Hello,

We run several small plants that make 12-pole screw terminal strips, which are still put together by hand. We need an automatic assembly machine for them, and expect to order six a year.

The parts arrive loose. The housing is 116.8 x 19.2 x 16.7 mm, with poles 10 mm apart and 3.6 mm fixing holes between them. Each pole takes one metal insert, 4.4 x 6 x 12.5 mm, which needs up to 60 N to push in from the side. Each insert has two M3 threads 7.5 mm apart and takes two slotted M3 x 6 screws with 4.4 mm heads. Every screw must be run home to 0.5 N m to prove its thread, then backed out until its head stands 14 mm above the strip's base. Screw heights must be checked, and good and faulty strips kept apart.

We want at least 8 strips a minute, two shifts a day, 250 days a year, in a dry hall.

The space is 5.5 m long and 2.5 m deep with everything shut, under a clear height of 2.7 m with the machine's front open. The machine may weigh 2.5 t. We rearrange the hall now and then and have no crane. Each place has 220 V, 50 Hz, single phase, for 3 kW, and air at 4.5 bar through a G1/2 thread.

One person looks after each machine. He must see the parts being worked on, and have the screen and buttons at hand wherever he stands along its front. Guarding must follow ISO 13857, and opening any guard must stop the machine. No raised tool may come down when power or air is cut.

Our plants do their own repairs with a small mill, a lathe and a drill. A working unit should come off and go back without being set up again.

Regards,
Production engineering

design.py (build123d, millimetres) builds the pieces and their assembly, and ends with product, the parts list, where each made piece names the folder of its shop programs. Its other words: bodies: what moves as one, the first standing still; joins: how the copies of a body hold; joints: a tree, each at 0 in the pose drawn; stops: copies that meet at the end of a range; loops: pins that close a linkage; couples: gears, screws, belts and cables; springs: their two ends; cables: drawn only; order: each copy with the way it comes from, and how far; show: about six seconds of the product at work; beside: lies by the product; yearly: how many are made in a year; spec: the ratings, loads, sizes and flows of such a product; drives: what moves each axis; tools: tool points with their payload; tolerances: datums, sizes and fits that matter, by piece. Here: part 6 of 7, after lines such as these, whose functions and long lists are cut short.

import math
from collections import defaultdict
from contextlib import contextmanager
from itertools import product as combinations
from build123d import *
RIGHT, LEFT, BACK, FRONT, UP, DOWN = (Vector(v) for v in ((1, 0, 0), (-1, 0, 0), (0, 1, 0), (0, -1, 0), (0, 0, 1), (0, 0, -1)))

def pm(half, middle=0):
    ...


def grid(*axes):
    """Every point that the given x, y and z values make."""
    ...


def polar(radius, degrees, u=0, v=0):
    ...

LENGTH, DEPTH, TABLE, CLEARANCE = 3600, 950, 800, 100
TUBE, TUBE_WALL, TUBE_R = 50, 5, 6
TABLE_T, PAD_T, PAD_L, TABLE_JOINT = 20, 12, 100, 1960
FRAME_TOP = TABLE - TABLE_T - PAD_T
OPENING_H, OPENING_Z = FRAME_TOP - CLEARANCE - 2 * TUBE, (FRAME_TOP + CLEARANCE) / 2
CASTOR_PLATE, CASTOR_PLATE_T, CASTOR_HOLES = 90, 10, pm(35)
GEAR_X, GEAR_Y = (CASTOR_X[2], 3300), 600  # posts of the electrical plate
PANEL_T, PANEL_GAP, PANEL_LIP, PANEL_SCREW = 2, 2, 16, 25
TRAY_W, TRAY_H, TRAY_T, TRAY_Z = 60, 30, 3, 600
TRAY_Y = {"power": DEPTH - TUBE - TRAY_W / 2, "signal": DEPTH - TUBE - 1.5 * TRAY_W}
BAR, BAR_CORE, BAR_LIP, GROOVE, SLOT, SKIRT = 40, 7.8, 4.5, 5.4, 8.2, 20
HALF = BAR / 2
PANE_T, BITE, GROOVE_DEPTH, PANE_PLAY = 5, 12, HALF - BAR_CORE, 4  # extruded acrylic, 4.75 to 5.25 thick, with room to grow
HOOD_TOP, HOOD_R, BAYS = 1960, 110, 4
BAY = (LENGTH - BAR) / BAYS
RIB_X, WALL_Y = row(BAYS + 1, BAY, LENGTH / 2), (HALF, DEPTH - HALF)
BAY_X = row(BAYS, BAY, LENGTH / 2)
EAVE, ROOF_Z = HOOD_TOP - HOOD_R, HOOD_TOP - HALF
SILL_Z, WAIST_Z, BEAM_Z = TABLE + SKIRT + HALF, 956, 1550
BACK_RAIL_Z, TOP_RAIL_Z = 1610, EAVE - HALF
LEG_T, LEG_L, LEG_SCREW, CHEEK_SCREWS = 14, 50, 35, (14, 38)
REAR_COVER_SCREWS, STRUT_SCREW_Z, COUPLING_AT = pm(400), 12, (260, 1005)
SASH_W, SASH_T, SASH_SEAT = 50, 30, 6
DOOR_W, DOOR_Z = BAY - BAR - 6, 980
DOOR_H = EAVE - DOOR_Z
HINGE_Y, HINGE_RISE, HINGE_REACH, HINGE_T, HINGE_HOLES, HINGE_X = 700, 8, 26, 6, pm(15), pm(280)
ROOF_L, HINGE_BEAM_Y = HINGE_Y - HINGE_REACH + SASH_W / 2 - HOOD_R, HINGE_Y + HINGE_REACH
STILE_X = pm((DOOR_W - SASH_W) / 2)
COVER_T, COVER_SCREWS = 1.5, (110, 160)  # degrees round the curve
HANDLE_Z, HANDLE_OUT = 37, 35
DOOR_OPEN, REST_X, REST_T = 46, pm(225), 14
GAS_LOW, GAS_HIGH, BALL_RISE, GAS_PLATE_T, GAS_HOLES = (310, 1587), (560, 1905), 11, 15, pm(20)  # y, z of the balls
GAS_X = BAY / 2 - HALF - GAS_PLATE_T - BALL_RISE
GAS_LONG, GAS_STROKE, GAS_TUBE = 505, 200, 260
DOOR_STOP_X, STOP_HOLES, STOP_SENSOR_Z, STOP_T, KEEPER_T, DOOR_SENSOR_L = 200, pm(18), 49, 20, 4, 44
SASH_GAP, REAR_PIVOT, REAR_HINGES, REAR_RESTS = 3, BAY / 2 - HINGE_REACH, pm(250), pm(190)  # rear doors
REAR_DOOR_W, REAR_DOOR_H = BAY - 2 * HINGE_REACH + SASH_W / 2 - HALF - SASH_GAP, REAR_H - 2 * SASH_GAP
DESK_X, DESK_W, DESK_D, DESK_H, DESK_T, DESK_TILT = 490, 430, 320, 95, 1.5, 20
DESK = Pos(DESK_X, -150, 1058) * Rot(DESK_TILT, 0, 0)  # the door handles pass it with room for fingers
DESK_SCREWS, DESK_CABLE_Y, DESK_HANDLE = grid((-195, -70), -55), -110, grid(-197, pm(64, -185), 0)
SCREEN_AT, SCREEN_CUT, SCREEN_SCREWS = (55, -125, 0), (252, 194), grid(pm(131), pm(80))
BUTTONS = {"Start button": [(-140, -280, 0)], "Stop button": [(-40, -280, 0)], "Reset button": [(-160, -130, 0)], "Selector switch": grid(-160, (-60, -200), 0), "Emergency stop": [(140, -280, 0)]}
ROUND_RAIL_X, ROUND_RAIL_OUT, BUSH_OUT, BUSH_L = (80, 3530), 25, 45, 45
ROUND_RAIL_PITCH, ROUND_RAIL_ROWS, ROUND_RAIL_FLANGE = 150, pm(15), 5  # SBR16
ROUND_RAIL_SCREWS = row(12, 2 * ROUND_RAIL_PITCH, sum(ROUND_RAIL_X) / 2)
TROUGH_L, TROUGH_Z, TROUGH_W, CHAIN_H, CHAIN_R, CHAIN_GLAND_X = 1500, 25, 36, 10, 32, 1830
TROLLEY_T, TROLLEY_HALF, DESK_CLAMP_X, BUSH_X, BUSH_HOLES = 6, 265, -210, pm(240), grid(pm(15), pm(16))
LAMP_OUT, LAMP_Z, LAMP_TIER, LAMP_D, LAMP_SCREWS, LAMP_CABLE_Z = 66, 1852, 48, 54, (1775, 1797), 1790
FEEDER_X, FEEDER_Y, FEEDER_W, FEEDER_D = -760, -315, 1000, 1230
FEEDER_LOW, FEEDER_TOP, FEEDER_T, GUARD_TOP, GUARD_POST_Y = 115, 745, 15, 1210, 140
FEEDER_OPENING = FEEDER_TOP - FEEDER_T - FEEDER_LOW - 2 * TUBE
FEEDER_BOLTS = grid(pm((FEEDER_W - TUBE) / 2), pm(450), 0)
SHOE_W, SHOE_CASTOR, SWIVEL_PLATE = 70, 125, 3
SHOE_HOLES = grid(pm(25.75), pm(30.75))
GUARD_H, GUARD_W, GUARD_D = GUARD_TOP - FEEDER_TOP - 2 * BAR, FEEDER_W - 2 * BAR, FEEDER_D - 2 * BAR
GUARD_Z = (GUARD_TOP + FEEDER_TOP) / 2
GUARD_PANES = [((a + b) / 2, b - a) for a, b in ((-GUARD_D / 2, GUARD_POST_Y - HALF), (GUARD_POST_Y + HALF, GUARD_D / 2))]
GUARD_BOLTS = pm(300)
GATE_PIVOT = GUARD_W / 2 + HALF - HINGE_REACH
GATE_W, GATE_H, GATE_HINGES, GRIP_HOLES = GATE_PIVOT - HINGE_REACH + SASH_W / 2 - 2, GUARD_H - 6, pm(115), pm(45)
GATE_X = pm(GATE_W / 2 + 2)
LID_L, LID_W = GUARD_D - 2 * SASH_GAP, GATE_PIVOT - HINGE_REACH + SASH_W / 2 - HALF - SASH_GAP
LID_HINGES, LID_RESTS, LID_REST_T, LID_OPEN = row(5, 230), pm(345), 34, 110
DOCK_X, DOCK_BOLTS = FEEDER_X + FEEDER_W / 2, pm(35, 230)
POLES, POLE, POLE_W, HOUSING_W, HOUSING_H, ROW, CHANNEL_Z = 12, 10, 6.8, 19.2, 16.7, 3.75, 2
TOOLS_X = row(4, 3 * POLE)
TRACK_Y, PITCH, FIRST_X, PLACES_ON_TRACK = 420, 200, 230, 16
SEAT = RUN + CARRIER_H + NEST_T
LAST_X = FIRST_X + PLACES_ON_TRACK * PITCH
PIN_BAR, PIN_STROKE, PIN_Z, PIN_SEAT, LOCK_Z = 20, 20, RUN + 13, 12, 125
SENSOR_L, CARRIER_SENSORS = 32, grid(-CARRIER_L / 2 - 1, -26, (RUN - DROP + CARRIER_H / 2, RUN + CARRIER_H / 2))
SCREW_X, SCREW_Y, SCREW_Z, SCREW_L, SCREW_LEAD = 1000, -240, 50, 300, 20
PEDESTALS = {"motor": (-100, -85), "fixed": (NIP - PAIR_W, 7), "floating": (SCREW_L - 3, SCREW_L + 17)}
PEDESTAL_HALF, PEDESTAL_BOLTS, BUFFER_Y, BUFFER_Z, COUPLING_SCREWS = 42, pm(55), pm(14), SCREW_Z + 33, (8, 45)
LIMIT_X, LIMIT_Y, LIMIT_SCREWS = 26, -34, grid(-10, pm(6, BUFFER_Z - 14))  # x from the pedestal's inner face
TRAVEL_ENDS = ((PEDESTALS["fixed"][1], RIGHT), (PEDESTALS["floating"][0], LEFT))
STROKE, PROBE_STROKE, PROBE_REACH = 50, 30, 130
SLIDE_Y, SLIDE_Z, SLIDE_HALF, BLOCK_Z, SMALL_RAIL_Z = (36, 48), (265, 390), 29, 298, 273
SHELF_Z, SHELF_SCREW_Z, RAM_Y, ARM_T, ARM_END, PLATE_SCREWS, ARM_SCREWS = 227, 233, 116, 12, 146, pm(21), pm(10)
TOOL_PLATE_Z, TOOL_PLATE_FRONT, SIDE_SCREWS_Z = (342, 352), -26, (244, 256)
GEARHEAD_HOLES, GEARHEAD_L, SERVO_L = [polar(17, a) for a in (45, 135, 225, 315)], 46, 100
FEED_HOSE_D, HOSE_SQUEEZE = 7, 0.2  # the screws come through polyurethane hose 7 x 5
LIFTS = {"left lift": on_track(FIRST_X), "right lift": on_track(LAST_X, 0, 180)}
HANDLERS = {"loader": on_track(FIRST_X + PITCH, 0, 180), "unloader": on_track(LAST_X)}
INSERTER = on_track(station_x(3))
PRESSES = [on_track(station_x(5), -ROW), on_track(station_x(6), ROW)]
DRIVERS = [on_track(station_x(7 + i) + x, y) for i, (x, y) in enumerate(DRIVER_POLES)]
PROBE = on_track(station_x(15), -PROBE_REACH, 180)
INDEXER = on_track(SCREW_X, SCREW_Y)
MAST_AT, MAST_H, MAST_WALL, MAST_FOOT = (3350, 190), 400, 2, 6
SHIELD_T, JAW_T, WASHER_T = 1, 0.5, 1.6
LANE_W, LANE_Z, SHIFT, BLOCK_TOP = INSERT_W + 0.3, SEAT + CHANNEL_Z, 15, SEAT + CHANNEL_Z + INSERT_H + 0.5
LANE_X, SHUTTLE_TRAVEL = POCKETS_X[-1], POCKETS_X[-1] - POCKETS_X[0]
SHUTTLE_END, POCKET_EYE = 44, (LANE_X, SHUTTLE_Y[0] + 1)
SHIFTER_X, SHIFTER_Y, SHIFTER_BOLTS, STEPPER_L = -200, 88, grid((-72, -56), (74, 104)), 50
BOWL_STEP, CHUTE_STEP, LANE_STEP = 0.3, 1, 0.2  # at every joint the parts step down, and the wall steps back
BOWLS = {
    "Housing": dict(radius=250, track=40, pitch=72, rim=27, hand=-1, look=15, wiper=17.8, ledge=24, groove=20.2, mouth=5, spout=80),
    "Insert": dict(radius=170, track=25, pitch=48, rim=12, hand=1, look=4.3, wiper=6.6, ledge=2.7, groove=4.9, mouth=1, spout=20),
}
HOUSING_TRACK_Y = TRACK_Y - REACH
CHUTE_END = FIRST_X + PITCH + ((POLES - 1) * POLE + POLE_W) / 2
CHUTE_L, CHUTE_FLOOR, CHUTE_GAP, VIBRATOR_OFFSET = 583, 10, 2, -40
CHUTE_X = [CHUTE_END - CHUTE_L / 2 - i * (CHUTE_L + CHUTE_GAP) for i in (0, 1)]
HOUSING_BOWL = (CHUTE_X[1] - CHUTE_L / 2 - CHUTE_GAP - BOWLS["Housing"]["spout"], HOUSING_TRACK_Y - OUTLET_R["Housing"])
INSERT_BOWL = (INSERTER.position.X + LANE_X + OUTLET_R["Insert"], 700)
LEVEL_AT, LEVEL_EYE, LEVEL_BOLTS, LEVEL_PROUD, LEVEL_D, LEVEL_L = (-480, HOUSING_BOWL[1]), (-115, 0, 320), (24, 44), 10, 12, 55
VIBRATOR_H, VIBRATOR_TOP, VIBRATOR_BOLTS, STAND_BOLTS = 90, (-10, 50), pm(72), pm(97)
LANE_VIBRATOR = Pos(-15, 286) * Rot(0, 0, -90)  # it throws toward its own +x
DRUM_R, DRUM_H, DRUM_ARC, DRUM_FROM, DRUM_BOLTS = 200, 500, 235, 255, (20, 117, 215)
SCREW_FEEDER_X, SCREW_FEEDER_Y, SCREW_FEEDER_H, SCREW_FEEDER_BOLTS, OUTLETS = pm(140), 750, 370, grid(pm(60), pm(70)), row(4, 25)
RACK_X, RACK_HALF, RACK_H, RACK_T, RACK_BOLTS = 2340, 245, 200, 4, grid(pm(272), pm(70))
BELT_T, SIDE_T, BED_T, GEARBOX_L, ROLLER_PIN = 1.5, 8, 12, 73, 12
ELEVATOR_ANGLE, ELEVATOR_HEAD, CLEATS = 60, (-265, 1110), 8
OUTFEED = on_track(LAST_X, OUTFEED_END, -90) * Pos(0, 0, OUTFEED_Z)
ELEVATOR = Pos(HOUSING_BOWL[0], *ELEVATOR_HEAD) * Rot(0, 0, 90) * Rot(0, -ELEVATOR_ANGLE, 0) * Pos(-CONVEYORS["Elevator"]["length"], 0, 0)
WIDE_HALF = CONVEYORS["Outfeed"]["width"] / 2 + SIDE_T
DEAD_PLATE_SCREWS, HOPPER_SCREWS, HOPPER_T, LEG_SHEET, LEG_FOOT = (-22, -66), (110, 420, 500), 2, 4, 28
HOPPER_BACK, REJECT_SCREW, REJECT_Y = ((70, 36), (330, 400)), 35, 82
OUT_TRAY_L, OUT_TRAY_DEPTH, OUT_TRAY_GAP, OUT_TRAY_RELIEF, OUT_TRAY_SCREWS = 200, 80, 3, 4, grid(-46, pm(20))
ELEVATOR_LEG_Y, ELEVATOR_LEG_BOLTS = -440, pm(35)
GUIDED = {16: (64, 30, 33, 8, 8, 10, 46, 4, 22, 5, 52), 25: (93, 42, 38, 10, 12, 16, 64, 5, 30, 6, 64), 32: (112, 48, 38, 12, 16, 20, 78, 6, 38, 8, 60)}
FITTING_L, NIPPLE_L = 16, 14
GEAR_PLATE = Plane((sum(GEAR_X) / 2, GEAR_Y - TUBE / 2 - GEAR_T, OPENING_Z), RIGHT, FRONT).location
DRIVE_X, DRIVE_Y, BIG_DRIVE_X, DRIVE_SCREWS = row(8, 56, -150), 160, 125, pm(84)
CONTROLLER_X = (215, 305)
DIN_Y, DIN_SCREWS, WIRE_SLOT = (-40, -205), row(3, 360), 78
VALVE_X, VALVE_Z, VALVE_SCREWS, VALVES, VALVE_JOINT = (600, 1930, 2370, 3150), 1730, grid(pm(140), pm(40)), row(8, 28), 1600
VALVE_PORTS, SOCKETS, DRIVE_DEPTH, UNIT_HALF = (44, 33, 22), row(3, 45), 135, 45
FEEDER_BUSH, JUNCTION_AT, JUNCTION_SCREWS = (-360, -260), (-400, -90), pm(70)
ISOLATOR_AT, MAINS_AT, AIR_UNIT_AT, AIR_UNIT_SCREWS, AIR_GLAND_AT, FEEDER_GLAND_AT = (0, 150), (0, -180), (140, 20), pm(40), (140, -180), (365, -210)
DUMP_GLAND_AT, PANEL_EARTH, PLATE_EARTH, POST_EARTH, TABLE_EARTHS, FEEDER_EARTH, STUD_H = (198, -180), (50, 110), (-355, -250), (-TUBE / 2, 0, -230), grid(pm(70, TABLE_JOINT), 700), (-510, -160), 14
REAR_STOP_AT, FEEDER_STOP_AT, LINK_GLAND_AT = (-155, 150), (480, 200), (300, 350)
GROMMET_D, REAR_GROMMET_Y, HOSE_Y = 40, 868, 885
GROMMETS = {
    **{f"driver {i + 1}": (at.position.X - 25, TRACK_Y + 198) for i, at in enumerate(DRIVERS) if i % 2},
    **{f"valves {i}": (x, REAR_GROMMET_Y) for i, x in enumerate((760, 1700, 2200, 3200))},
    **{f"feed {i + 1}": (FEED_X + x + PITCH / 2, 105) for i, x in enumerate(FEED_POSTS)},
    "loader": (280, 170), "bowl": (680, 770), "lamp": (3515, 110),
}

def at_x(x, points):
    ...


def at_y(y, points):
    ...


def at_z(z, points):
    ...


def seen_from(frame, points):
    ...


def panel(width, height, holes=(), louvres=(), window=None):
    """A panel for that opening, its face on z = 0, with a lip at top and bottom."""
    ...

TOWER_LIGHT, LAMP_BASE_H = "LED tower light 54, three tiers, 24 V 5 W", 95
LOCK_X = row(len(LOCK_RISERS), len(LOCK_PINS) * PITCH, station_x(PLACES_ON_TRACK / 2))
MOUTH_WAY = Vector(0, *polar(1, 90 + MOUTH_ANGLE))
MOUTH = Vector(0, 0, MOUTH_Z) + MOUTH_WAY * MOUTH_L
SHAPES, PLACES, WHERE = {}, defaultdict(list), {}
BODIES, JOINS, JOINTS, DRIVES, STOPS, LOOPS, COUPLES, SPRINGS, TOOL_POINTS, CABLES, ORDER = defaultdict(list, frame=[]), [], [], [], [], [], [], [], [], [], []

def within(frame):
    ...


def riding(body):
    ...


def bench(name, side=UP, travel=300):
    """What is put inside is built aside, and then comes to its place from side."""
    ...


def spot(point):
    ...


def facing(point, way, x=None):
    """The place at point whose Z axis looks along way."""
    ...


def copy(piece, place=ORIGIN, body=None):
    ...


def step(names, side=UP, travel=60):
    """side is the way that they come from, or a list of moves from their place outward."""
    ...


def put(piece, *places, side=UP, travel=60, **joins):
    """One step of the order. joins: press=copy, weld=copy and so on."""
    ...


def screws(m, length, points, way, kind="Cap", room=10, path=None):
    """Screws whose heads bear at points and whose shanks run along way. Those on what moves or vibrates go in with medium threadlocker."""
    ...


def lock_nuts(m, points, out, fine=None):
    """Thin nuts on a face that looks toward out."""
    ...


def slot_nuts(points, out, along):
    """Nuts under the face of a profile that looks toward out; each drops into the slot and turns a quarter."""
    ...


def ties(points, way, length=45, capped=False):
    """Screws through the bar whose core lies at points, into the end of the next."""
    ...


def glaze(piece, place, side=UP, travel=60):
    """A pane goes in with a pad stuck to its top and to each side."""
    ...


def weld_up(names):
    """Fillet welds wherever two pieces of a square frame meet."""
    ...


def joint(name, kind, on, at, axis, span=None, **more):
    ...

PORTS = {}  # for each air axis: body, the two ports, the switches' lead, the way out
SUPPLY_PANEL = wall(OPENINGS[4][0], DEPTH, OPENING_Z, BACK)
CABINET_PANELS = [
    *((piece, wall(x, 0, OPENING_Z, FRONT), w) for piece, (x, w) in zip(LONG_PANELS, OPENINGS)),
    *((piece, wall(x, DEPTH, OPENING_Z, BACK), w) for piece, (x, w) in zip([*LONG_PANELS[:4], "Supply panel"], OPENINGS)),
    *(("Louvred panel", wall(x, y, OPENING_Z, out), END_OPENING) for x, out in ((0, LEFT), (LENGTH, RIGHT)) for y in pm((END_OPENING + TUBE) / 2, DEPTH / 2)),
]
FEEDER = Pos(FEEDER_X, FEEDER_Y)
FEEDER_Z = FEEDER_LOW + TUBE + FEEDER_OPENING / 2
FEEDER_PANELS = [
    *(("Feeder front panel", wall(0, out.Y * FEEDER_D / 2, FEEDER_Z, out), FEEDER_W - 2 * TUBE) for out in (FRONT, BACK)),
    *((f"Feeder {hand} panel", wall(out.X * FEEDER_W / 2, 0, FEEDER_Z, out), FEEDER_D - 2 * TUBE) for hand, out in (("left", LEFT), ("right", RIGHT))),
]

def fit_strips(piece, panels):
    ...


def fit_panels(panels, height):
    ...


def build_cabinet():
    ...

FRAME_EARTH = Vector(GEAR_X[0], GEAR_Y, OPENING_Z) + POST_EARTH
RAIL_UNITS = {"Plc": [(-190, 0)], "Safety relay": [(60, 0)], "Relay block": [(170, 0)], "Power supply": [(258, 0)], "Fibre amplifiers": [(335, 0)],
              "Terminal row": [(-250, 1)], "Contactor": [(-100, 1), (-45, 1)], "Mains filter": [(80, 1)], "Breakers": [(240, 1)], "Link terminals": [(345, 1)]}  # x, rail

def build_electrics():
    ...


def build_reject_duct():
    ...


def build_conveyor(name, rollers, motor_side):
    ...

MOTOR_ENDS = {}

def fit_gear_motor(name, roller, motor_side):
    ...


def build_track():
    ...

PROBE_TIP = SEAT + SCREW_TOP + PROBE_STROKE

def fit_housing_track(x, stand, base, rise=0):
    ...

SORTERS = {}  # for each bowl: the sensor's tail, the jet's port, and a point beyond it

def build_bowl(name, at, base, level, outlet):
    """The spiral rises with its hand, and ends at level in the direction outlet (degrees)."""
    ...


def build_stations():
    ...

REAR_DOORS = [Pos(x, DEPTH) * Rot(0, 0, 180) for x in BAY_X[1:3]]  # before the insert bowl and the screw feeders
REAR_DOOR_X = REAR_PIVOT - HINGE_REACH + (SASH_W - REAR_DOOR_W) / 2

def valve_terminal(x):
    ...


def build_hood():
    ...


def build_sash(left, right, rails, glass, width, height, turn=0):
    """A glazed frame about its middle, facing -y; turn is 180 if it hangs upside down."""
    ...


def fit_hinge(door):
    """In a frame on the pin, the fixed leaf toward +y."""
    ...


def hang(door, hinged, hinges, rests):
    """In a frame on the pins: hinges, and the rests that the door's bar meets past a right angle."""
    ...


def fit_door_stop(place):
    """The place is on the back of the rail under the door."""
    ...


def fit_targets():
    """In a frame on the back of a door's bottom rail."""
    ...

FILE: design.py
def build_door(n, x):
    door, roof_z = f"door {n}", HOOD_TOP - SASH_T / 2
    with within(Pos(x, 0)):
        stop = fit_door_stop(Pos(DOOR_STOP_X, BAR, WAIST_Z))
        for inward in (RIGHT, LEFT):
            beam = -inward.X * (BAY / 2 - HALF)
            slot_nuts(grid(beam, pm(GAS_HOLES[1], GAS_LOW[0]), BEAM_Z), inward, BACK)
            put("Gas spring plate", (beam + inward.X * GAS_PLATE_T / 2, GAS_LOW[0], BEAM_Z), side=inward)
            screws(5, 25, grid(beam + inward.X * GAS_PLATE_T, pm(GAS_HOLES[1], GAS_LOW[0]), BEAM_Z), -inward)
        with riding(door), bench(door, (0, -0.8, 0.6)):
            with within(Pos(0, SASH_T / 2, DOOR_Z + DOOR_H / 2)):
                build_sash("Left door stile", "Right door stile", ["Door rail"] * 2, "Door pane", DOOR_W, DOOR_H)
            with within(Pos(DOOR_STOP_X, SASH_T, DOOR_Z + SASH_W / 2)):
                keeper = fit_targets()
            put("Door handle", (0, 0, DOOR_Z + HANDLE_Z), side=FRONT)
            screws(6, 40, grid(STILE_X, SASH_T, DOOR_Z + HANDLE_Z), FRONT)
            put("Door cheek", *grid(STILE_X, HOOD_R, EAVE))
            screws(6, 25, grid(STILE_X, SASH_T + LEG_T, [EAVE - s for s in CHEEK_SCREWS]), FRONT)
            with bench(f"roof light {n}", travel=60), within(Pos(0, HOOD_R + ROOF_L / 2, roof_z) * Rot(-90, 0, 0)):
                hinged, _ = build_sash("Roof stile", "Roof stile", ["Door rail", "Hinge rail"], "Roof pane", DOOR_W, ROOF_L)
            screws(6, 25, grid(STILE_X, [HOOD_R + s for s in CHEEK_SCREWS], HOOD_TOP - SASH_T - LEG_T), UP)
            put("Curved cover", (0, HOOD_R, EAVE), side=(0, *polar(1, 135)))
            for angle in COVER_SCREWS:
                screws(4, 10, [(u, *polar(HOOD_R, angle, HOOD_R, EAVE)) for u in STILE_X], (0, *polar(-1, angle)), "Button")
            put("Gas spring lug", *(Pos(u, GAS_HIGH[0], HOOD_TOP - SASH_T) * Rot(0, 0, a) for u, a in zip(STILE_X, (0, 180))), side=DOWN)
            screws(6, 20, grid(STILE_X, pm(GAS_HOLES[1], GAS_HIGH[0]), HOOD_TOP - SASH_T - 8), UP)
        for u in HINGE_X:
            with within(Pos(u, HINGE_Y, HOOD_TOP + HINGE_RISE)):
                fit_hinge(door)
        joint(door, "hinge", "frame", (0, HINGE_Y, HOOD_TOP + HINGE_RISE), LEFT, (0, DOOR_OPEN))
        swing = JOINTS[-1]
        for u in REST_X:
            with within(Pos(u, HINGE_Y, HOOD_TOP)):
                slot_nuts(grid(HINGE_HOLES, HINGE_REACH, 0), UP, RIGHT)
                rest = put("Door rest", (0, 0, HINGE_RISE))
                screws(5, 25, grid(HINGE_HOLES, HINGE_REACH, REST_T), DOWN)
        STOPS.extend([{"joint": door, "at": 0, "between": [keeper, stop]}, {"joint": door, "at": DOOR_OPEN, "between": [hinged, rest]}])
        for hand, inward in (("left", RIGHT), ("right", LEFT)):
            name = f"{door} {hand} gas"
            foot, head = Vector(-inward.X * GAS_X, *GAS_LOW), Vector(-inward.X * GAS_X, *GAS_HIGH)
            along = (head - foot).normalized()
            unit = [copy("Gas spring stud", facing(foot, inward)), copy("Gas spring rod", facing(foot, along, RIGHT), f"{name} rod"),  # rod down: the oil lies on the seal and cushions the end
                    copy("Gas spring tube", facing(head, -along, RIGHT), f"{name} tube"), copy("Gas spring stud", facing(head, inward), door)]
            step(unit, [inward * 60, BACK * 280, along * 700])
            joint(f"{name} rod", "hinge", "frame", foot, RIGHT)  # both ends are balls
            joint(f"{name} tube", "slide", f"{name} rod", head, along, (GAS_LONG - GAS_STROKE - round((head - foot).length, 1), GAS_LONG - round((head - foot).length, 1)))
            LOOPS.append({"between": [f"{name} tube", door], "at": spot(head), "axis": [1, 0, 0]})
        swing["holds_by"] = unit[1:3]  # the gas between rod and tube holds it open


def build_rear_door(door, stop):
    middle, grip = (SILL_Z + BACK_RAIL_Z) / 2, (SASH_W - REAR_DOOR_W) / 2
    with riding(door), bench(door, FRONT, 200), within(Pos(REAR_DOOR_X, 0, middle)):
        with within(Pos(0, SASH_T / 2)):
            _, hinged = build_sash("Rear grip stile", "Rear hinge stile", ["Rear door rail"] * 2, "Rear door pane", REAR_DOOR_W, REAR_DOOR_H)
        with within(Pos(-DOOR_STOP_X, SASH_T, (SASH_W - REAR_DOOR_H) / 2)):
            STOPS.append({"joint": door, "at": 0, "between": [fit_targets(), stop]})
        put("Gate grip", (grip, 0), side=FRONT)
        screws(6, 40, grid(grip, SASH_T, GRIP_HOLES), FRONT)
    with within(facing((REAR_PIVOT, -HINGE_RISE, middle), FRONT, DOWN)):
        hang(door, hinged, REAR_HINGES, REAR_RESTS)


def build_desk():
    rails, middle, face = (SILL_Z, WAIST_Z), sum(ROUND_RAIL_X) / 2, -BUSH_OUT - TROLLEY_T
    lower, _ = put("Round rail", *grid(middle, 0, rails), side=FRONT)
    put("Chain trough", *grid(pm(TROUGH_L / 2, middle), 0, SILL_Z), side=FRONT)
    shared = grid(ROUND_RAIL_SCREWS[1:-1], SILL_Z + ROUND_RAIL_ROWS[1])
    screws(5, 16, [(x, -ROUND_RAIL_FLANGE - COVER_T * ((x, z + v) in shared), z + v) for x, z, v in grid(ROUND_RAIL_SCREWS, rails, ROUND_RAIL_ROWS)], BACK, "Button")
    with riding("desk"), bench("desk", LEFT, 800):
        trolley = put("Desk trolley", (DESK_X, -BUSH_OUT, sum(rails) / 2))
        arm = put("Desk arm", (DESK_X, face, SILL_Z), side=FRONT, weld=trolley)
        floor = put("Desk floor", DESK, weld=arm)
        put(f"Cable bush {TROLLEY_T}", facing((DESK_X, -BUSH_OUT, sum(rails) / 2), BACK), side=BACK, snap=trolley)
        bushes = put("Desk bush", *((DESK_X + x, 0, z) for x, z in grid(BUSH_X, rails)), side=BACK)
        screws(5, 16, [(DESK_X + x + u, face, z + v) for x, z in grid(BUSH_X, rails) for u, v in BUSH_HOLES], BACK, "Button")
        with within(DESK):
            put(f"Cable bush {LEG_SHEET}", (0, DESK_CABLE_Y, LEG_SHEET - DESK_H), snap=floor)
            with bench("desk case", travel=120):
                put("Desk case")
                put("Desk handle")
                screws(4, 10, seen_from(Pos(0, 0, -DESK_T), DESK_HANDLE), UP, "Button")
                put("Touch panel", SCREEN_AT)
                screws(3, 6, seen_from(Pos(*SCREEN_AT), at_z(-DESK_T, SCREEN_SCREWS)), UP, "Button")
                for piece, points in BUTTONS.items():
                    put(piece, *points)
                    put("Fixing ring", *((x, y, -DESK_T - 6) for x, y, _ in points), side=DOWN)
            screws(4, 10, at_x(-DESK_W / 2, DESK_SCREWS), RIGHT, "Button")
            put("Desk latch", *(facing(p, RIGHT, BACK) for p in at_x(DESK_W / 2, DESK_SCREWS)), side=RIGHT)
    with riding("desk"):
        clamp = put("Desk clamp screw", facing((DESK_X + DESK_CLAMP_X, -ROUND_RAIL_OUT - 8, SILL_Z), FRONT), side=[FRONT * 40, LEFT * 400])
    joint("desk", "slide", "frame", (DESK_X, -ROUND_RAIL_OUT, WAIST_Z), RIGHT, [end - DESK_X - math.copysign(BUSH_X[1] + BUSH_L / 2, x) for end, x in zip(ROUND_RAIL_X, BUSH_X)], holds_by=[clamp, lower])
    for x, out, end, bush in zip(ROUND_RAIL_X, (LEFT, RIGHT), JOINTS[-1]["range"], bushes[::2]):
        buffers = put("Rail buffer", *(facing((x, -ROUND_RAIL_OUT, z), out) for z in rails), side=out)
        STOPS.append({"joint": "desk", "at": end, "between": [bush, buffers[0]]})


def build_tower_light():
    with within(Pos(LENGTH, WALL_Y[0], LAMP_Z)):
        put("Lamp bracket", side=RIGHT)
        screws(5, 25, [(LEG_SHEET, 0, z - LAMP_Z) for z in LAMP_SCREWS], LEFT)
        step([copy("Lamp base", (LAMP_OUT, 0)), *(copy(f"{colour} lens", (LAMP_OUT, 0, LAMP_BASE_H + i * LAMP_TIER)) for i, colour in enumerate(("Green", "Amber", "Red")))])
        put("Fixing ring", (LAMP_OUT, 0, -LEG_SHEET - 6), side=DOWN)

# ---------------------------------------------------------------- feeder table
def build_feeder_frame():
    xs, ys, zs, first = pm((FEEDER_W - TUBE) / 2), pm((FEEDER_D - TUBE) / 2), pm((FEEDER_OPENING + TUBE) / 2, FEEDER_Z), len(WHERE)
    shoes = [Pos(x, y, FEEDER_LOW - CASTOR_PLATE_T) * Rot(0, 0, 180 * (y > 0)) for x, y in grid(pm((FEEDER_W - SHOE_W) / 2), pm((FEEDER_D - SHOE_W) / 2))]
    put("Feeder cross rail", (0, ys[0], zs[0]))
    put("Feeder post", *grid(xs, ys[0], FEEDER_Z), side=FRONT)
    put("Feeder side rail", *grid(xs, 0, zs), side=BACK)
    put("Feeder post", *grid(xs, ys[1], FEEDER_Z), side=BACK)
    put("Feeder cross rail", (0, ys[1], zs[0]), side=BACK)
    put("Feeder floor", (0, 0, FEEDER_LOW + TUBE), travel=700)
    put("Feeder cross rail", *grid(0, (*ys, HOUSING_BOWL[1] - FEEDER_Y), zs[1]))
    put("Feeder shoe", *shoes, side=DOWN)
    fit_strips("Feeder panel strip", FEEDER_PANELS)
    weld_up(list(WHERE)[first:])
    for n, shoe in enumerate(shoes, 1):
        with within(shoe):
            step([copy("Swivel fork", (0, SHOE_CASTOR)), copy("Swivel wheel", facing((0, SHOE_CASTOR - 30, -62.5), RIGHT))], DOWN)
            bolts = [(x, SHOE_CASTOR + y, -SWIVEL_PLATE - WASHER_T) for x, y in SHOE_HOLES]
            put("Washer", *bolts, side=DOWN)
            screws(8, 14, bolts, UP)
            with bench(f"levelling foot {n}", DOWN, 60):
                put("Levelling foot", (0, 0, CASTOR_PLATE_T - FEEDER_LOW))
                lock_nuts(16, [(0, 0, -8)], UP)
    plate = put("Feeder plate", (0, 0, FEEDER_TOP))
    with within(FEEDER.inverse()):
        put(f"Cable bush {FEEDER_T}", (*FEEDER_BUSH, FEEDER_TOP), snap=plate)
        put("Earth stud", facing((*FEEDER_EARTH, FEEDER_TOP - FEEDER_T), DOWN), side=[DOWN * 200, RIGHT * 400])
        with within(Pos(*JUNCTION_AT, FEEDER_TOP - FEEDER_T)):
            put("Junction box", side=DOWN)
            screws(6, 16, grid(JUNCTION_SCREWS, 0, -4), UP, path=[DOWN * 200, RIGHT * 400])
    screws(5, 20, [(x, y, FEEDER_TOP) for x, y, _ in FEEDER_BOLTS], DOWN, "Countersunk")


def build_elevator():
    outside, slope = WIDE_HALF + HOPPER_T, math.radians(ELEVATOR_ANGLE)
    with within(ELEVATOR):
        with bench("elevator", (math.sin(slope), 0, math.cos(slope)), 450):
            roller = build_conveyor("Elevator", "Wide", BACK)
            with bench("hopper", travel=80):
                (x0, z0), (x1, z1) = HOPPER_BACK
                back = put("Hopper back", Pos(x0, 0, z0) * Rot(0, -math.degrees(math.atan2(z1 - z0, x1 - x0)), 0))
                for out in (FRONT, BACK):
                    put("Hopper cheek", out * (WIDE_HALF + HOPPER_T / 2), side=out, weld=back)
            for way in (FRONT, BACK):
                screws(6, 10, [(HOPPER_SCREWS[0], -way.Y * outside, 0)], way, "Button")
    for turn, way in ((90, FRONT), (-90, BACK)):
        with within(Pos(HOUSING_BOWL[0], ELEVATOR_LEG_Y, FEEDER_TOP) * Rot(0, 0, turn) * Pos(0, outside)):
            put("Elevator leg", side=BACK)
            screws(6, 16, grid(ELEVATOR_LEG_BOLTS, LEG_FOOT, LEG_SHEET), DOWN)
        with within(ELEVATOR):
            screws(6, 16, grid(HOPPER_SCREWS[1:], -way.Y * (outside + LEG_SHEET), 0), way)
    with within(ELEVATOR):
        fit_gear_motor("Elevator", roller, BACK)


def build_guard_side(hand, inward):
    x, ys, zs, turn = -inward.X * (GUARD_W + BAR) / 2, pm((GUARD_D + BAR) / 2), pm((GUARD_H + BAR) / 2, GUARD_Z), Rot(0, 0 if inward == RIGHT else 180, 0)
    with bench(f"{hand} guard side", -inward, 250):
        put("Guard rail", (x, 0, zs[0]))
        put("Guard mullion", Pos(x, GUARD_POST_Y, GUARD_Z) * turn)
        ties([(x, GUARD_POST_Y, zs[0])], UP)
        for piece, (y, _) in zip(("Guard side pane", "Guard short pane" if hand == "left" else "Guard outlet pane"), GUARD_PANES):
            glaze(piece, Pos(x, y, GUARD_Z) * Rot(0, 0, 90), travel=GUARD_H + 40)
        put("Guard rail", Pos(x, 0, zs[1]) * Rot(0, 180, 0))
        ties([(x, GUARD_POST_Y, zs[1])], DOWN)
        for y, across in zip(ys, (BACK, FRONT)):
            put("Gate post" if across == BACK else "Guard post", facing((x, y, GUARD_Z), inward.cross(across), inward), side=-across)
            for z, upright in zip(zs, (UP, DOWN)):
                put("Corner cube", facing((x, y, z), upright, inward if inward.cross(across) == upright else across), side=-across)
                for way in (across, upright):
                    screws(6, 25, [Vector(x, y, z) + way * (HALF - 7)], way)
    return [Vector(x, y, z) + inward * (HALF - 7) for y, z in grid(ys, zs)]


LIDS = {f"{hand} lid": facing((0, 0, GUARD_TOP), out, DOWN.cross(out)) for hand, out in (("left", LEFT), ("right", RIGHT))}


def build_lid(lid, stop):
    """In a frame on the ridge, with the outside toward -y and the hinges toward +z."""
    grip = HALF + SASH_GAP + SASH_W / 2
    with riding(lid), bench(lid, FRONT, 80):
        with within(Pos(0, SASH_T / 2, HALF + SASH_GAP + LID_W / 2)):
            hinged, _ = build_sash("Lid stile", "Lid stile", ["Lid grip rail", "Lid hinge rail"], "Guard roof pane", LID_L, LID_W)
        with within(Pos(DOOR_STOP_X, SASH_T, grip)):
            STOPS.append({"joint": lid, "at": 0, "between": [fit_targets(), stop]})
        put("Gate grip", Pos(0, 0, grip) * Rot(0, 90, 0), side=FRONT)
        screws(6, 40, grid(GRIP_HOLES, SASH_T, grip), FRONT)
    with within(facing((0, -HINGE_RISE, GATE_PIVOT), FRONT, RIGHT)):
        hang(lid, hinged, LID_HINGES, LID_RESTS)


def build_guard():
    (front, rear), (low, high) = pm((GUARD_D + BAR) / 2), pm((GUARD_H + BAR) / 2, GUARD_Z)
    put("Gate sill", (0, front, low))
    put("Guard sill", Pos(0, rear, low) * Rot(0, 0, 180))
    ties(grid(GUARD_BOLTS, (front, rear), low), DOWN, 40)
    stops = [fit_door_stop(Pos(x, front + HALF, low)) for x in GATE_X]
    glaze("Guard rear pane", Pos(0, rear, GUARD_Z), travel=80)
    corners = build_guard_side("left", RIGHT)
    put("Guard lintel", Pos(0, front, high), Pos(0, rear, high) * Rot(0, 0, 180))
    screws(6, 25, corners, RIGHT)
    with bench("guard ridge"):
        put("Guard ridge", (0, 0, high))
        lid_stops = [fit_door_stop(frame * Pos(DOOR_STOP_X, BAR)) for frame in LIDS.values()]
    for y, way in ((front, BACK), (rear, FRONT)):
        ties([(0, y, high)], way)
    screws(6, 25, build_guard_side("right", LEFT), LEFT)
    for hand, turn, stop in zip(("left", "right"), (0, 180), stops):
        gate = f"{hand} gate"
        with within(Pos(0, -FEEDER_D / 2, GUARD_Z) * Rot(0, turn, 0)):
            with riding(gate), bench(gate, FRONT, 60):
                with within(Pos(GATE_X[0], SASH_T / 2)):
                    build_sash("Gate hinge stile", "Gate grip stile", ["Gate rail"] * 2, "Gate pane", GATE_W, GATE_H, turn)
                    with within(Rot(0, turn, 0) * Pos(0, SASH_T / 2, (SASH_W - GATE_H) / 2)):
                        STOPS.append({"joint": gate, "at": 0, "between": [fit_targets(), stop]})
                put("Gate grip", (-SASH_W / 2 - 2, 0), side=FRONT)
                screws(6, 40, grid(-SASH_W / 2 - 2, SASH_T, GRIP_HOLES), FRONT)
            for z in GATE_HINGES:
                with within(facing((-GATE_PIVOT, -HINGE_RISE, z), FRONT, UP)):
                    fit_hinge(gate)
            joint(gate, "hinge", "frame", (-GATE_PIVOT, -HINGE_RISE, 0), DOWN, (0, 180))
    for (lid, frame), stop in zip(LIDS.items(), lid_stops):
        with within(frame):
            build_lid(lid, stop)


def build_feeder_table():
    with bench("feeder table", LEFT):
        with within(FEEDER):
            build_feeder_frame()
        build_bowl("Housing", HOUSING_BOWL, FEEDER_TOP, TABLE + SEAT + 2 * CHUTE_STEP, 90)
        fit_housing_track(CHUTE_X[1], "High stand", FEEDER_TOP, CHUTE_STEP)
        with within(Pos(*LEVEL_AT, FEEDER_TOP)):
            put("Level bracket")
            screws(6, 16, grid(LEVEL_BOLTS, 0, LEG_SHEET), DOWN)
            put("Level sensor", Vector(LEVEL_EYE) + DOWN * LEVEL_PROUD)
            lock_nuts(LEVEL_D, [Vector(LEVEL_EYE) + UP * LEG_SHEET], UP, fine=1)
        build_elevator()
        with within(FEEDER):
            build_guard()
            fit_panels(FEEDER_PANELS, FEEDER_OPENING)
    put("Docking bracket", side=BACK, travel=800)
    screws(6, 16, grid(DOCK_X + LEG_SHEET, DOCK_BOLTS, FEEDER_TOP - FEEDER_T / 2), LEFT)
    screws(6, 16, grid(-LEG_SHEET, DOCK_BOLTS, TABLE - TABLE_T / 2), RIGHT)


def build_machine():
    build_cabinet()
    build_electrics()
    build_track()
    outfeed_roller = build_stations()
    build_hood()
    with within(OUTFEED):
        fit_gear_motor("Outfeed", outfeed_roller, FRONT)
        put("Outfeed tray", side=LEFT)
        for way in (FRONT, BACK):
            screws(6, 10, at_y(way.Y * (WIDE_HALF - SIDE_T - COVER_T), OUT_TRAY_SCREWS), way, "Button")
    build_desk()
    build_tower_light()
    build_reject_duct()
    fit_panels(CABINET_PANELS, OPENING_H)
    build_feeder_table()
    put("Reject box", (LAST_X - 18, DEPTH + 156), side=BACK, travel=320)
    lay_cables()


# ---------------------------------------------------------------- cables and hoses
AIR_HOSE, FEED_HOSE, POWER, SIGNAL, EARTH = "#3f8fd6 plastic", "#e8eef2 plastic", "black rubber", "grey plastic", "#7fb31e plastic"
UNDER_TABLE, UNDER_RAILS, OVER_TABLE = FRAME_TOP - 33, FRAME_TOP - TUBE - 28, TABLE + 95
BUNDLE = [(0, 0), *(polar(7.4, a) for a in range(0, 360, 60)), *(polar(14.3, a) for a in range(15, 360, 30))]
CABLE_SWEEP, STIFF, LIMP, HANGING, LAID = 70, 0.8, 2.5, 4, defaultdict(int)
SENSOR_TAIL = Pos(STOP_HOLES[0], SASH_T + KEEPER_T + DOOR_SENSOR_L, STOP_SENSOR_Z)


def to(x=None, y=None, z=None):
    """The next corner of a cable; what isn't given stays."""
    return (x, y, z)


def cable(d, finish, *way, limp=STIFF):
    """A cable round its corners; a body's name among them holds for those that follow. The limper it is, the longer its bends."""
    body, corners = "frame", []
    for item in way:
        if isinstance(item, str):
            body = item
        else:
            corners.append((body, Vector(*(tuple(corners[-1][1])[i] if v is None else v for i, v in enumerate(item)))))
    legs = [b - a for (_, a), (_, b) in zip(corners, corners[1:])]
    room = [leg.length * (1 if i in (0, len(legs) - 1) else 0.5) for i, leg in enumerate(legs)]
    cuts, through = [0, *(min(CABLE_SWEEP, *pair) for pair in zip(room, room[1:])), 0], []
    for (near, a), (far, b), leg, first, last in zip(corners, corners[1:], legs, cuts, cuts[1:]):
        straight, way = leg.length - first - last, leg.normalized()
        if straight > limp * (first + last):
            through += [(near, a + way * first, way), (far, b - way * last, way)]
        else:  # one bend runs into the next
            through.append((far if not last else near, a + leg * (first / (first + last)), way))
    CABLES.append({"d": d, "finish": finish, "through": [[body, [round(v, 1) for v in p], [round(v, 3) for v in way]] for body, p, way in through]})


def next_in(place):
    LAID[place] += 1
    return LAID[place] - 1


def bush(name):
    """The next free place in that cable bush."""
    return tuple(a + b for a, b in zip(FEEDER_BUSH if name == "feeder" else GROMMETS[name], BUNDLE[next_in(name)]))


def on_plate(x, y, z):
    return (GEAR_PLATE * Pos(x, y, z)).position


def socket(x, row_number):
    return on_plate(x, DRIVE_Y + SOCKETS[row_number], DRIVE_DEPTH + 10)


def terminal(unit, offset=0, side=1, number=0):
    x, rail = RAIL_UNITS[unit][number]
    return on_plate(x + offset, DIN_Y[rail] + side * UNIT_HALF, 24)


def plc_input():
    return terminal("Plc", 14 * next_in("inputs") - 140)


def to_amplifier(name):
    return home_run("signal", bush(name), terminal("Fibre amplifiers", 10 * next_in("fibres") - 15))


def in_tray(tray, start, end):
    """From under the table along a tray, as far as x = end."""
    n = next_in(tray)
    lane = TRAY_Y[tray] + (n % 7 - 3) * 7
    if abs(end - start) < 70:
        return [to(z=UNDER_TABLE), to(end, GEAR_Y + 100)]
    return [to(z=UNDER_RAILS), to(y=lane), to(z=TRAY_Z + 9 + n // 7 * 6), to(x=end)]


def home_run(tray, start, end):
    """From the place start in the table to a drive's socket or a terminal on the electrical plate."""
    way = in_tray(tray, start[0], end.X)
    if start[1] > TRAY_Y["signal"] - TRAY_W - 20:
        way[:2] = [to(z=UNDER_TABLE), to(y=way[1][1], z=UNDER_RAILS - 20)]
    if end.Y < GEAR_Y - DRIVE_DEPTH:
        return [to(*start), *way * (not GEAR_X[0] < start[0] < GEAR_X[1]), to(z=UNDER_TABLE - 10), to(end.X, end.Y - 45), to(z=end.Z), end]
    behind = [to(z=UNDER_RAILS), to(y=GEAR_Y + 100)] * (len(way) > 2)
    return [to(*start), *way, *behind, to(z=end.Z + WIRE_SLOT - UNIT_HALF), to(y=end.Y), end]


def up_to_valves(x, slot, line):
    port = (valve_terminal(x) * Pos(VALVES[slot], -50 - FITTING_L, VALVE_PORTS[line])).position
    return [to(port.X, port.Y, BEAM_Z - 70), port]


def pipe_cylinders():
    """Two hoses and the switches' lead from each cylinder to its valve."""
    def rear(i):
        return [to(y=HOSE_Y + 5 * i)]

    def way(name, i, end):
        if name == "left lift":
            return [to(z=UNDER_RAILS - 5 * i), to(x=end.X + 120), to(*bush("valves 0")), to(z=1200)]
        if name == "right lift":
            return [to(z=UNDER_RAILS - 5 * i), to(x=LAST_X - 90), to(y=GEAR_Y + 120), to(*bush("valves 3")), to(z=1200)]
        if name.startswith("feed pins"):
            n = int(name[-1])
            return [to(z=1150 + 6 * i), "frame", to(*bush(f"feed {n}")), to(z=UNDER_TABLE - 15 - 5 * i), to(*bush(f"valves {(0, 1, 3)[n - 1]}")), to(z=1200)]
        if name.startswith("locating pins"):
            return [to(x=(620, 1895, 3100)[int(name[-1]) - 1] + 5 * i), *rear(i)]
        if name == "kicker":
            return [to(z=OVER_TABLE + 5 * i), to(x=3220 + 5 * i), *rear(i)]
        if name == "pusher":
            return [to(z=1150), to(x=780 + 5 * i, z=1250)]
        if name == "probes":
            return [to(z=OVER_TABLE), *rear(i)]
        if "loader" in name:
            return [to(z=1470 + 6 * i), "frame", to(560 if end.X < LENGTH / 2 else 3260, 800 + 5 * i, 1290)]
        return [to(z=BEAM_Z - 80)]

    def limp(name):
        return STIFF if name.startswith(("feed pins", "press 1")) else LIMP if name.startswith(("press 2", "locating pins", "right lift")) else HANGING

    handler = ("reach", "hoist", "grip")
    served = ([*(f"loader {axis}" for axis in handler), "locating pins 1", "pusher", "left lift", "feed pins 1"],
              ["press 1", "press 2", "feed pins 2", "driver 1", "driver 2", "locating pins 2"], [f"driver {n}" for n in range(3, len(DRIVERS) + 1)],
              ["locating pins 3", "probes", "feed pins 3", "right lift", "kicker", *(f"unloader {axis}" for axis in handler)])
    for x, names in zip(VALVE_X, served):
        for slot, name in enumerate(names):
            body, ends, out = PORTS[name]
            for i, end in enumerate(ends):
                corner = end + out * ((ends[0] - end).dot(out) + (28 if name.startswith("locating pins") else 14) + 5 * i * (out.X > 0.5))
                cable(*((3, SIGNAL) if i == 2 else (4, AIR_HOSE)), body, end, corner, *way(name, i, end), *up_to_valves(x, slot, i), limp=limp(name))


def pipe_supply():
    def panel(x, y, z):
        return (SUPPLY_PANEL * Pos(x, y, z)).position

    def side(x, hand, height):
        return (valve_terminal(x) * Pos(130 * hand, height, 35)).position

    x, y = bush("valves 3")
    outlet, inlet = AIR_UNIT_AT[0] - 85, side(VALVE_X[-1], 1, 15)
    cable(10, AIR_HOSE, panel(outlet, AIR_UNIT_AT[1], 32), panel(outlet - 40, AIR_UNIT_AT[1], 32), panel(outlet - 40, -120, 100), panel(*AIR_GLAND_AT, 100), to(y=740), to(z=UNDER_TABLE),
          to(x, y), to(z=1000), to(inlet.X + 60, inlet.Y, 1300), to(z=inlet.Z), inlet)
    inlet, (x, y) = side(VALVE_X[-1], 1, -15), bush("valves 3")
    cable(6, SIGNAL, inlet, to(x=inlet.X + 45), to(z=1300), to(x, y, 1000), *home_run("signal", (x, y), plc_input())[1:])
    cable(6, AIR_HOSE, side(VALVE_X[-1], 1, 40), to(x=LENGTH - 70), to(z=1400), to(y=COUPLING_AT[0]), to(z=COUPLING_AT[1]), to(x=RIB_X[-1] + PANE_T / 2 - 22))
    for a, b in zip(VALVE_X, VALVE_X[1:]):
        cable(10, AIR_HOSE, side(a, 1, 15), side(b, -1, 15))
        cable(6, SIGNAL, side(a, 1, -15), side(b, -1, -15))
    for n, (press, x) in enumerate(zip(PRESSES, SCREW_FEEDER_X)):
        feeder = Vector(RACK_X + x, SCREW_FEEDER_Y, TABLE + RACK_H)
        for i, (u, tool) in enumerate(zip(OUTLETS, TOOLS_X)):
            mouth = press.position + MOUTH + RIGHT * tool
            top = mouth + MOUTH_WAY * (410 + 20 * n)
            cable(FEED_HOSE_D, FEED_HOSE, feeder + (u, -75, SCREW_FEEDER_H + FITTING_L), to(z=top.Z), top, mouth)
        cable(4, AIR_HOSE, feeder + (60, 100, 300), to(y=HOSE_Y - 10), to(z=1400), *up_to_valves(VALVE_X[2], 6 + n, 0))
        start, flank = bush("valves 2"), feeder + (90 - 180 * n, 70, 40)
        cable(6, POWER, flank, to(x=RACK_X - 10 + 20 * n), to(y=start[1]), *home_run("power", start, terminal("Relay block", 16 * n + 24)))


def wire_motors():
    for n, (place, x) in enumerate(zip(DRIVERS, DRIVE_X), 1):
        for i, (tray, z) in enumerate((("power", SERVO_L - 45), ("signal", SERVO_L - 14))):
            start, plug = bush(f"driver {n + n % 2}"), place.position + (0, 32, TOOL_PLATE_Z[1] + GEARHEAD_L + z)
            cable(6, POWER, f"driver {n}", plug, to(y=plug.Y + 60 - 15 * i), to(z=1370 + 15 * i), "frame", *home_run(tray, start, socket(x, i + 1)), limp=LIMP)
    for i, (tray, z) in enumerate((("power", -85), ("signal", -120))):
        plug = INDEXER.position + (PEDESTALS["motor"][0] + z, 0, SCREW_Z + 54)
        cable(7, POWER, plug, to(z=plug.Z + 40), *home_run(tray, bush("feed 1"), socket(BIG_DRIVE_X, i + 1)))
    plug = INSERTER.position + (SHIFTER_X - GUIDED[16][2] - SHUTTLE_TRAVEL - STEPPER_L / 2, SHIFTER_Y + 14, LANE_Z)
    cable(6, SIGNAL, plug, to(y=GROMMETS["bowl"][1]), *home_run("signal", bush("bowl"), plc_input()))
    end, beyond = MOTOR_ENDS["Return"]
    cable(6, POWER, end, *home_run("power", beyond[:2], terminal("Relay block", -40)))
    cable(6, POWER, *MOTOR_ENDS["Outfeed"], to(y=REAR_GROMMET_Y), *home_run("power", bush("valves 3"), terminal("Relay block", -24)))
    magnet = TABLE + SEAT - CHUTE_FLOOR - VIBRATOR_H / 2
    lane = (INSERTER * LANE_VIBRATOR).position
    cable(6, POWER, (lane.X - 18, lane.Y, magnet), to(x=lane.X - 80), *home_run("power", bush("bowl"), socket(CONTROLLER_X[0], 2)))
    cable(6, POWER, *((*polar(r, 140, *INSERT_BOWL), TABLE + 40) for r in (BOWLS["Insert"]["radius"] - 38, DRUM_R + 20)), to(x=lane.X - 40), *home_run("power", bush("bowl"), socket(CONTROLLER_X[0], 1)))
    cable(6, POWER, (CHUTE_X[0] + VIBRATOR_OFFSET, HOUSING_TRACK_Y - 18, magnet), to(y=GROMMETS["loader"][1]), *home_run("power", bush("loader"), socket(CONTROLLER_X[1], 2)))


def wire_feeder_table():
    box = Vector(*JUNCTION_AT, FEEDER_TOP - FEEDER_T - 35)

    def to_box():
        x, y = bush("feeder")
        end = box + (14 * LAID["feeder"] - 56, -40, 0)
        return [to(x, y), to(z=box.Z), to(end.X, end.Y - 35), end]

    cable(6, POWER, *((*polar(BOWLS["Housing"]["radius"] + r, -20, *HOUSING_BOWL), FEEDER_TOP + 50) for r in (-38, 30)), *to_box())
    cable(6, POWER, (CHUTE_X[1] + VIBRATOR_OFFSET, HOUSING_TRACK_Y - 18, TABLE + SEAT - CHUTE_FLOOR - VIBRATOR_H / 2), to(y=HOUSING_TRACK_Y - 45), to(x=FEEDER_BUSH[0]), *to_box())
    cable(6, POWER, *MOTOR_ENDS["Elevator"], to(y=box.Y), to(z=box.Z - 80), to(x=box.X - 30), to(z=box.Z - 25))
    for x in pm(GATE_X[1], FEEDER_X + STOP_HOLES[0]):
        y = FEEDER_Y - FEEDER_D / 2 + SASH_T + KEEPER_T + DOOR_SENSOR_L
        cable(4, SIGNAL, (x, y, FEEDER_TOP + HALF + STOP_SENSOR_Z), to(y=y + 18), to(x=FEEDER_BUSH[0]), *to_box())
    for lid in LIDS.values():
        start = (FEEDER * lid * Pos(DOOR_STOP_X, 0) * SENSOR_TAIL).position
        cable(4, SIGNAL, start, to(z=start.Z - 22), to(x=FEEDER_BUSH[0]), *to_box())
    start = Vector(*LEVEL_AT, FEEDER_TOP + LEVEL_L - LEVEL_PROUD) + LEVEL_EYE
    cable(3, SIGNAL, start, to(z=start.Z + 16), to(x=FEEDER_BUSH[0]), *to_box())
    button = (FEEDER * FEEDER_PANELS[-2][1] * Pos(*FEEDER_STOP_AT, -47)).position
    cable(5, SIGNAL, button, to(x=button.X + 40), to(y=box.Y + 20), to(x=box.X - 200), to(x=box.X - 120, z=box.Z), to(x=box.X - 60))
    gland = (FEEDER * FEEDER_PANELS[-1][1] * Pos(*FEEDER_GLAND_AT)).position
    cable(10, POWER, box + (30, 0, -25), to(z=box.Z - 150), to(gland.X - 120, gland.Y, gland.Z + 120), to(z=gland.Z), to(x=gland.X + 115), to(z=40), *home_run("power", LINK_GLAND_AT, terminal("Link terminals")))
    stud = Vector(*FEEDER_EARTH, FEEDER_TOP - FEEDER_T - STUD_H)
    cable(4, EARTH, box + (-60, -20, 0), to(x=stud.X), to(y=stud.Y), stud)


def wire_sensors():
    def to_plc(name):
        return home_run("signal", bush(name), plc_input())

    for i, (x, name) in enumerate(zip(BAY_X, ("feed 1", "feed 2", "feed 3", "lamp"))):
        start = (x + DOOR_STOP_X + STOP_HOLES[0], SASH_T + KEEPER_T + DOOR_SENSOR_L, WAIST_Z + STOP_SENSOR_Z)
        cable(4, SIGNAL, start, to(y=start[1] + 16), *home_run("signal", bush(name), terminal("Safety relay", 8 * i - 16)))
    for i, (frame, name) in enumerate(zip(REAR_DOORS, ("valves 1", "valves 2"))):
        start = (frame * Pos(REAR_DOOR_X - DOOR_STOP_X, 0, SILL_Z) * SENSOR_TAIL).position
        cable(4, SIGNAL, start, to(y=start.Y - 16), *home_run("signal", bush(name), terminal("Safety relay", 8 * i - 20)))
    for (x, out), name in zip(TRAVEL_ENDS, ("feed 1", "feed 2")):
        start = INDEXER.position + (x + out.X * LIMIT_X, LIMIT_Y - SENSOR_L, BUFFER_Z)
        cable(3, SIGNAL, start, to(y=start.Y - 15), *to_plc(name))
    for lift, name in zip(LIFTS.values(), ("loader", "lamp")):
        for i, face in enumerate(CARRIER_SENSORS):
            tail, bend = seen_from(lift * Pos(*face), grid((-SENSOR_L, -SENSOR_L - 12), 0))
            cable(3, SIGNAL, tail, bend, to(y=TRACK_Y - 60), to(y=TRACK_Y - 140, z=TABLE + 50 + 10 * i), *[to(x=GROMMETS[name][0] + 10)] * (name == "loader"), *to_plc(name))
    start = INSERTER.position + (*POCKET_EYE, BLOCK_TOP + 14.3)
    cable(2, POWER, start, to(z=start.Z + 30), to(x=650), to(y=700), *to_amplifier("bowl"), limp=LIMP)
    cable(2, POWER, (CHUTE_END + 14.3, HOUSING_TRACK_Y, TABLE + SEAT + 6), to(x=CHUTE_END + 40), to(y=170), *to_amplifier("loader"), limp=LIMP)
    arm = (PROBE * Pos(0, 70, SLIDE_Z[1] + ARM_T)).position
    for start in seen_from(PROBE, grid(TOOLS_X, pm(ROW, -PROBE_REACH), PROBE_TIP + 115)):
        cable(2, SIGNAL, "probes", start, to(z=arm.Z + 20), to(arm.X, arm.Y + 10), to(z=arm.Z), limp=LIMP)
    cable(16, POWER, "probes", arm, to(z=1335), "frame", to(*MAST_AT), to(z=TABLE + MAST_H - 20))
    cable(7, SIGNAL, (*MAST_AT, TABLE + MAST_H - 20), *home_run("signal", MAST_AT, plc_input())[1:])
    lamp = bush("lamp")
    cable(6, POWER, (LENGTH + LAMP_OUT, HALF, LAMP_Z - 14), to(z=LAMP_CABLE_Z - 45), to(y=BAR + 30), to(z=LAMP_CABLE_Z), to(x=LENGTH - 130), to(z=OVER_TABLE + 150), to(*lamp, OVER_TABLE), *home_run("signal", lamp, plc_input())[1:])


def wire_sorters():
    """The housing bowl's hose and fibre run along the rear of the track."""
    high, low = TABLE + SEAT + 70, TABLE + SEAT + 18
    for slot, (name, (eye, port, out)) in enumerate(SORTERS.items(), 6):
        def along(y):
            return [to(z=high), to(-520, HOUSING_TRACK_Y + y), to(x=-400, z=low), to(x=130)]

        hose, fibre = ([*along(19), to(y=HOSE_Y)], [*along(14), to(z=high), *to_amplifier("loader")]) if name == "Housing" else ([], [to(z=high), *to_amplifier("bowl")])
        cable(4, AIR_HOSE, port, out, *hose, to(z=BEAM_Z - 70), *up_to_valves(VALVE_X[1], slot, 0), limp=LIMP)
        cable(2, POWER, eye, *fibre, limp=LIMP)


def wire_desk():
    def desk(x, y, z):
        return (DESK * Pos(x, y, z)).position

    for i, (x, y, _) in enumerate(sum(BUTTONS.values(), [])):
        for u, finish in zip(pm(3), ("red plastic", "blue plastic")):
            cable(2, finish, desk(x + u, y, -47), desk(x + u, y, -70), desk(12 * i + u, -190, -70), desk(12 * i + u, -190, -34), limp=LIMP)
    middle, y, low = (SILL_Z + WAIST_Z) / 2, -TROUGH_W / 2 - 4, SILL_Z + TROUGH_Z + COVER_T + CHAIN_H / 2
    towed, fixed = (DESK_X - 70, y, low + 2 * CHAIN_R), (CHAIN_GLAND_X - 150, y, low)
    cable(7, POWER, "desk", desk(0, DESK_CABLE_Y, -34), desk(0, DESK_CABLE_Y, -130), to(y=y, z=middle), to(x=DESK_X - 45), towed)
    cable(CHAIN_H, POWER, "desk", towed, to(x=DESK_X - 200), to(z=low), to(x=DESK_X - 100), "frame", fixed)
    cable(7, POWER, fixed, to(x=CHAIN_GLAND_X - 45, z=middle), to(x=CHAIN_GLAND_X), to(y=HALF), to(y=BAR + 40), *home_run("signal", bush("feed 2"), terminal("Safety relay", 16)))

def wire_cabinet():
    def link(d, a, b, rise):
        cable(d, POWER, a, to(z=a.Z + rise), to(x=b.X), b)

    def panel(at, z):
        return (SUPPLY_PANEL * Pos(*at, z)).position

    switch, breakers = panel(ISOLATOR_AT, -47), terminal("Breakers", 54)
    cable(12, POWER, panel(MAINS_AT, 400) + DOWN * (OPENING_Z + MAINS_AT[1] - 6), to(y=DEPTH + 150), panel(MAINS_AT, 150), to(y=DEPTH - 110), to(y=switch.Y + 10, z=switch.Z - 100), switch + (0, 10, -7.5))
    cable(9, POWER, switch + (-7.5, 10, 0), to(x=breakers.X), to(z=breakers.Z + WIRE_SLOT - UNIT_HALF), to(y=breakers.Y), breakers)
    link(7, terminal("Breakers", 18, -1), terminal("Mains filter", 0, -1), -25)
    link(7, terminal("Mains filter", -15), terminal("Contactor", number=1), 25)
    link(7, terminal("Contactor", 0, -1, 1), terminal("Contactor", 0, -1), -25)
    link(7, terminal("Contactor"), terminal("Terminal row", 68), 25)
    link(5, terminal("Breakers", -18), terminal("Power supply", 15, -1), 50)
    link(5, terminal("Breakers", -54), terminal("Relay block", -30, -1), 50)
    for i, unit in enumerate(("Relay block", "Safety relay", "Plc")):
        link(3, terminal("Power supply", -25 + 8 * i, -1), terminal(unit, 15, -1), -11 - 4 * i)
    for i in (0, 1):
        link(3, terminal("Safety relay", -15 + 8 * i, -1), terminal("Contactor", -15, 1, i), -30 - 5 * i)
    link(3, terminal("Plc", 130, -1), terminal("Relay block", -10, -1), -24)
    link(4, terminal("Fibre amplifiers", 0, -1), terminal("Plc", 100, -1), -42)
    for i, unit in enumerate(("Relay block", "Plc")):
        link(3, terminal("Safety relay", 5 + 5 * i, -1), terminal(unit, 30, -1), -48 - 4 * i)
    link(3, terminal("Power supply", -1, -1), terminal("Safety relay", -19, -1), -60)  # the valves' supply
    link(3, terminal("Relay block", 20, -1), terminal("Safety relay", -11, -1), -27)  # the shuttle's supply
    link(3, terminal("Safety relay", 0, -1), terminal("Plc", 45, -1), -56)
    link(5, terminal("Link terminals", -16), terminal("Relay block", 42, -1), 50)
    link(4, terminal("Link terminals", -10), terminal("Safety relay", 20, -1), 16)
    start, end = terminal("Link terminals", 14), socket(CONTROLLER_X[1], 1)
    cable(6, POWER, start, to(z=start.Z + 35), to(y=end.Y - 45), to(x=end.X, z=end.Z), end)
    coil, end = (DUMP_GLAND_AT[0], AIR_UNIT_AT[1] + 55), terminal("Safety relay", -4)
    cable(7, SIGNAL, panel(coil, 50), panel(coil, 100), panel(DUMP_GLAND_AT, 100), to(y=GEAR_Y + 60), to(x=end.X), to(z=end.Z + WIRE_SLOT - UNIT_HALF), to(y=end.Y), end)
    end = terminal("Safety relay", 4)
    cable(5, SIGNAL, panel(REAR_STOP_AT, -47), to(y=DEPTH - 150), to(x=end.X), to(y=GEAR_Y + 60), to(z=end.Z + WIRE_SLOT - UNIT_HALF), to(y=end.Y), end)
    units = (*DRIVE_X, BIG_DRIVE_X, *CONTROLLER_X)
    for i, x in enumerate(units):
        start, end = terminal("Terminal row", 12.5 * i - 68), socket(x, 0)
        cable(6, POWER, start, to(z=start.Z + 35), to(y=end.Y - 25), to(x=end.X, z=end.Z), end, limp=LIMP)
    bus = [terminal("Plc", 144), *(on_plate(x + u, DRIVE_Y + 75, 100) for x in units for u in (-10, 10))]
    cable(4, SIGNAL, bus[0], to(z=bus[0].Z + 50), to(y=bus[1].Y), to(x=bus[1].X - 35), to(z=bus[1].Z + 25), to(x=bus[1].X), bus[1])
    for a, b in zip(bus[2::2], bus[3::2]):
        link(4, a, b, 25)
    # Earth: from the cord to a stud on each of supply panel, frame, table plates and electrical plate, and on to the terminals
    door, frame, plate = panel(PANEL_EARTH, -PANEL_T - STUD_H), FRAME_EARTH + LEFT * STUD_H, on_plate(*PLATE_EARTH, STUD_H)
    left, right = (Vector(p) for p in at_z(TABLE - TABLE_T - STUD_H, TABLE_EARTHS))
    cable(4, EARTH, switch + (0, 10, -40), to(x=door.X), door)
    cable(4, EARTH, door, to(y=DEPTH - 100), to(z=frame.Z), to(x=frame.X - 30), to(y=frame.Y), frame)
    cable(4, EARTH, frame, to(x=right.X), to(y=right.Y), right)
    cable(4, EARTH, right, to(z=UNDER_RAILS - 30), to(x=left.X), left)
    cable(4, EARTH, frame, to(x=frame.X - 20), to(y=plate.Y - 30), to(x=plate.X, z=plate.Z), plate)
    for unit, offset in (("Terminal row", -60), ("Link terminals", 0)):
        end = terminal(unit, offset, -1)
        cable(4, EARTH, plate, to(y=plate.Y - 60), to(x=end.X, z=end.Z - 22), to(y=end.Y), end)


def lay_cables():
    pipe_supply()
    wire_motors()
    wire_desk()
    pipe_cylinders()
    wire_feeder_table()
    wire_sensors()
    wire_sorters()
    wire_cabinet()


# ---------------------------------------------------------------- one cycle
def all_of(name, count, value):
    return {f"{name} {i + 1}": value for i in range(count)}


def work_stroke(down):
    return {"pusher": STROKE * down, "probes": PROBE_STROKE * down, **all_of("press", len(PRESSES), STROKE * down), **all_of("driver", len(DRIVERS), STROKE * down)}


def handlers(axis, value):
    return {f"{name} {axis}": value for name in HANDLERS}


def locating_pins(up):
    return all_of("locating pins", len(LOCK_X), PIN_STROKE * up)
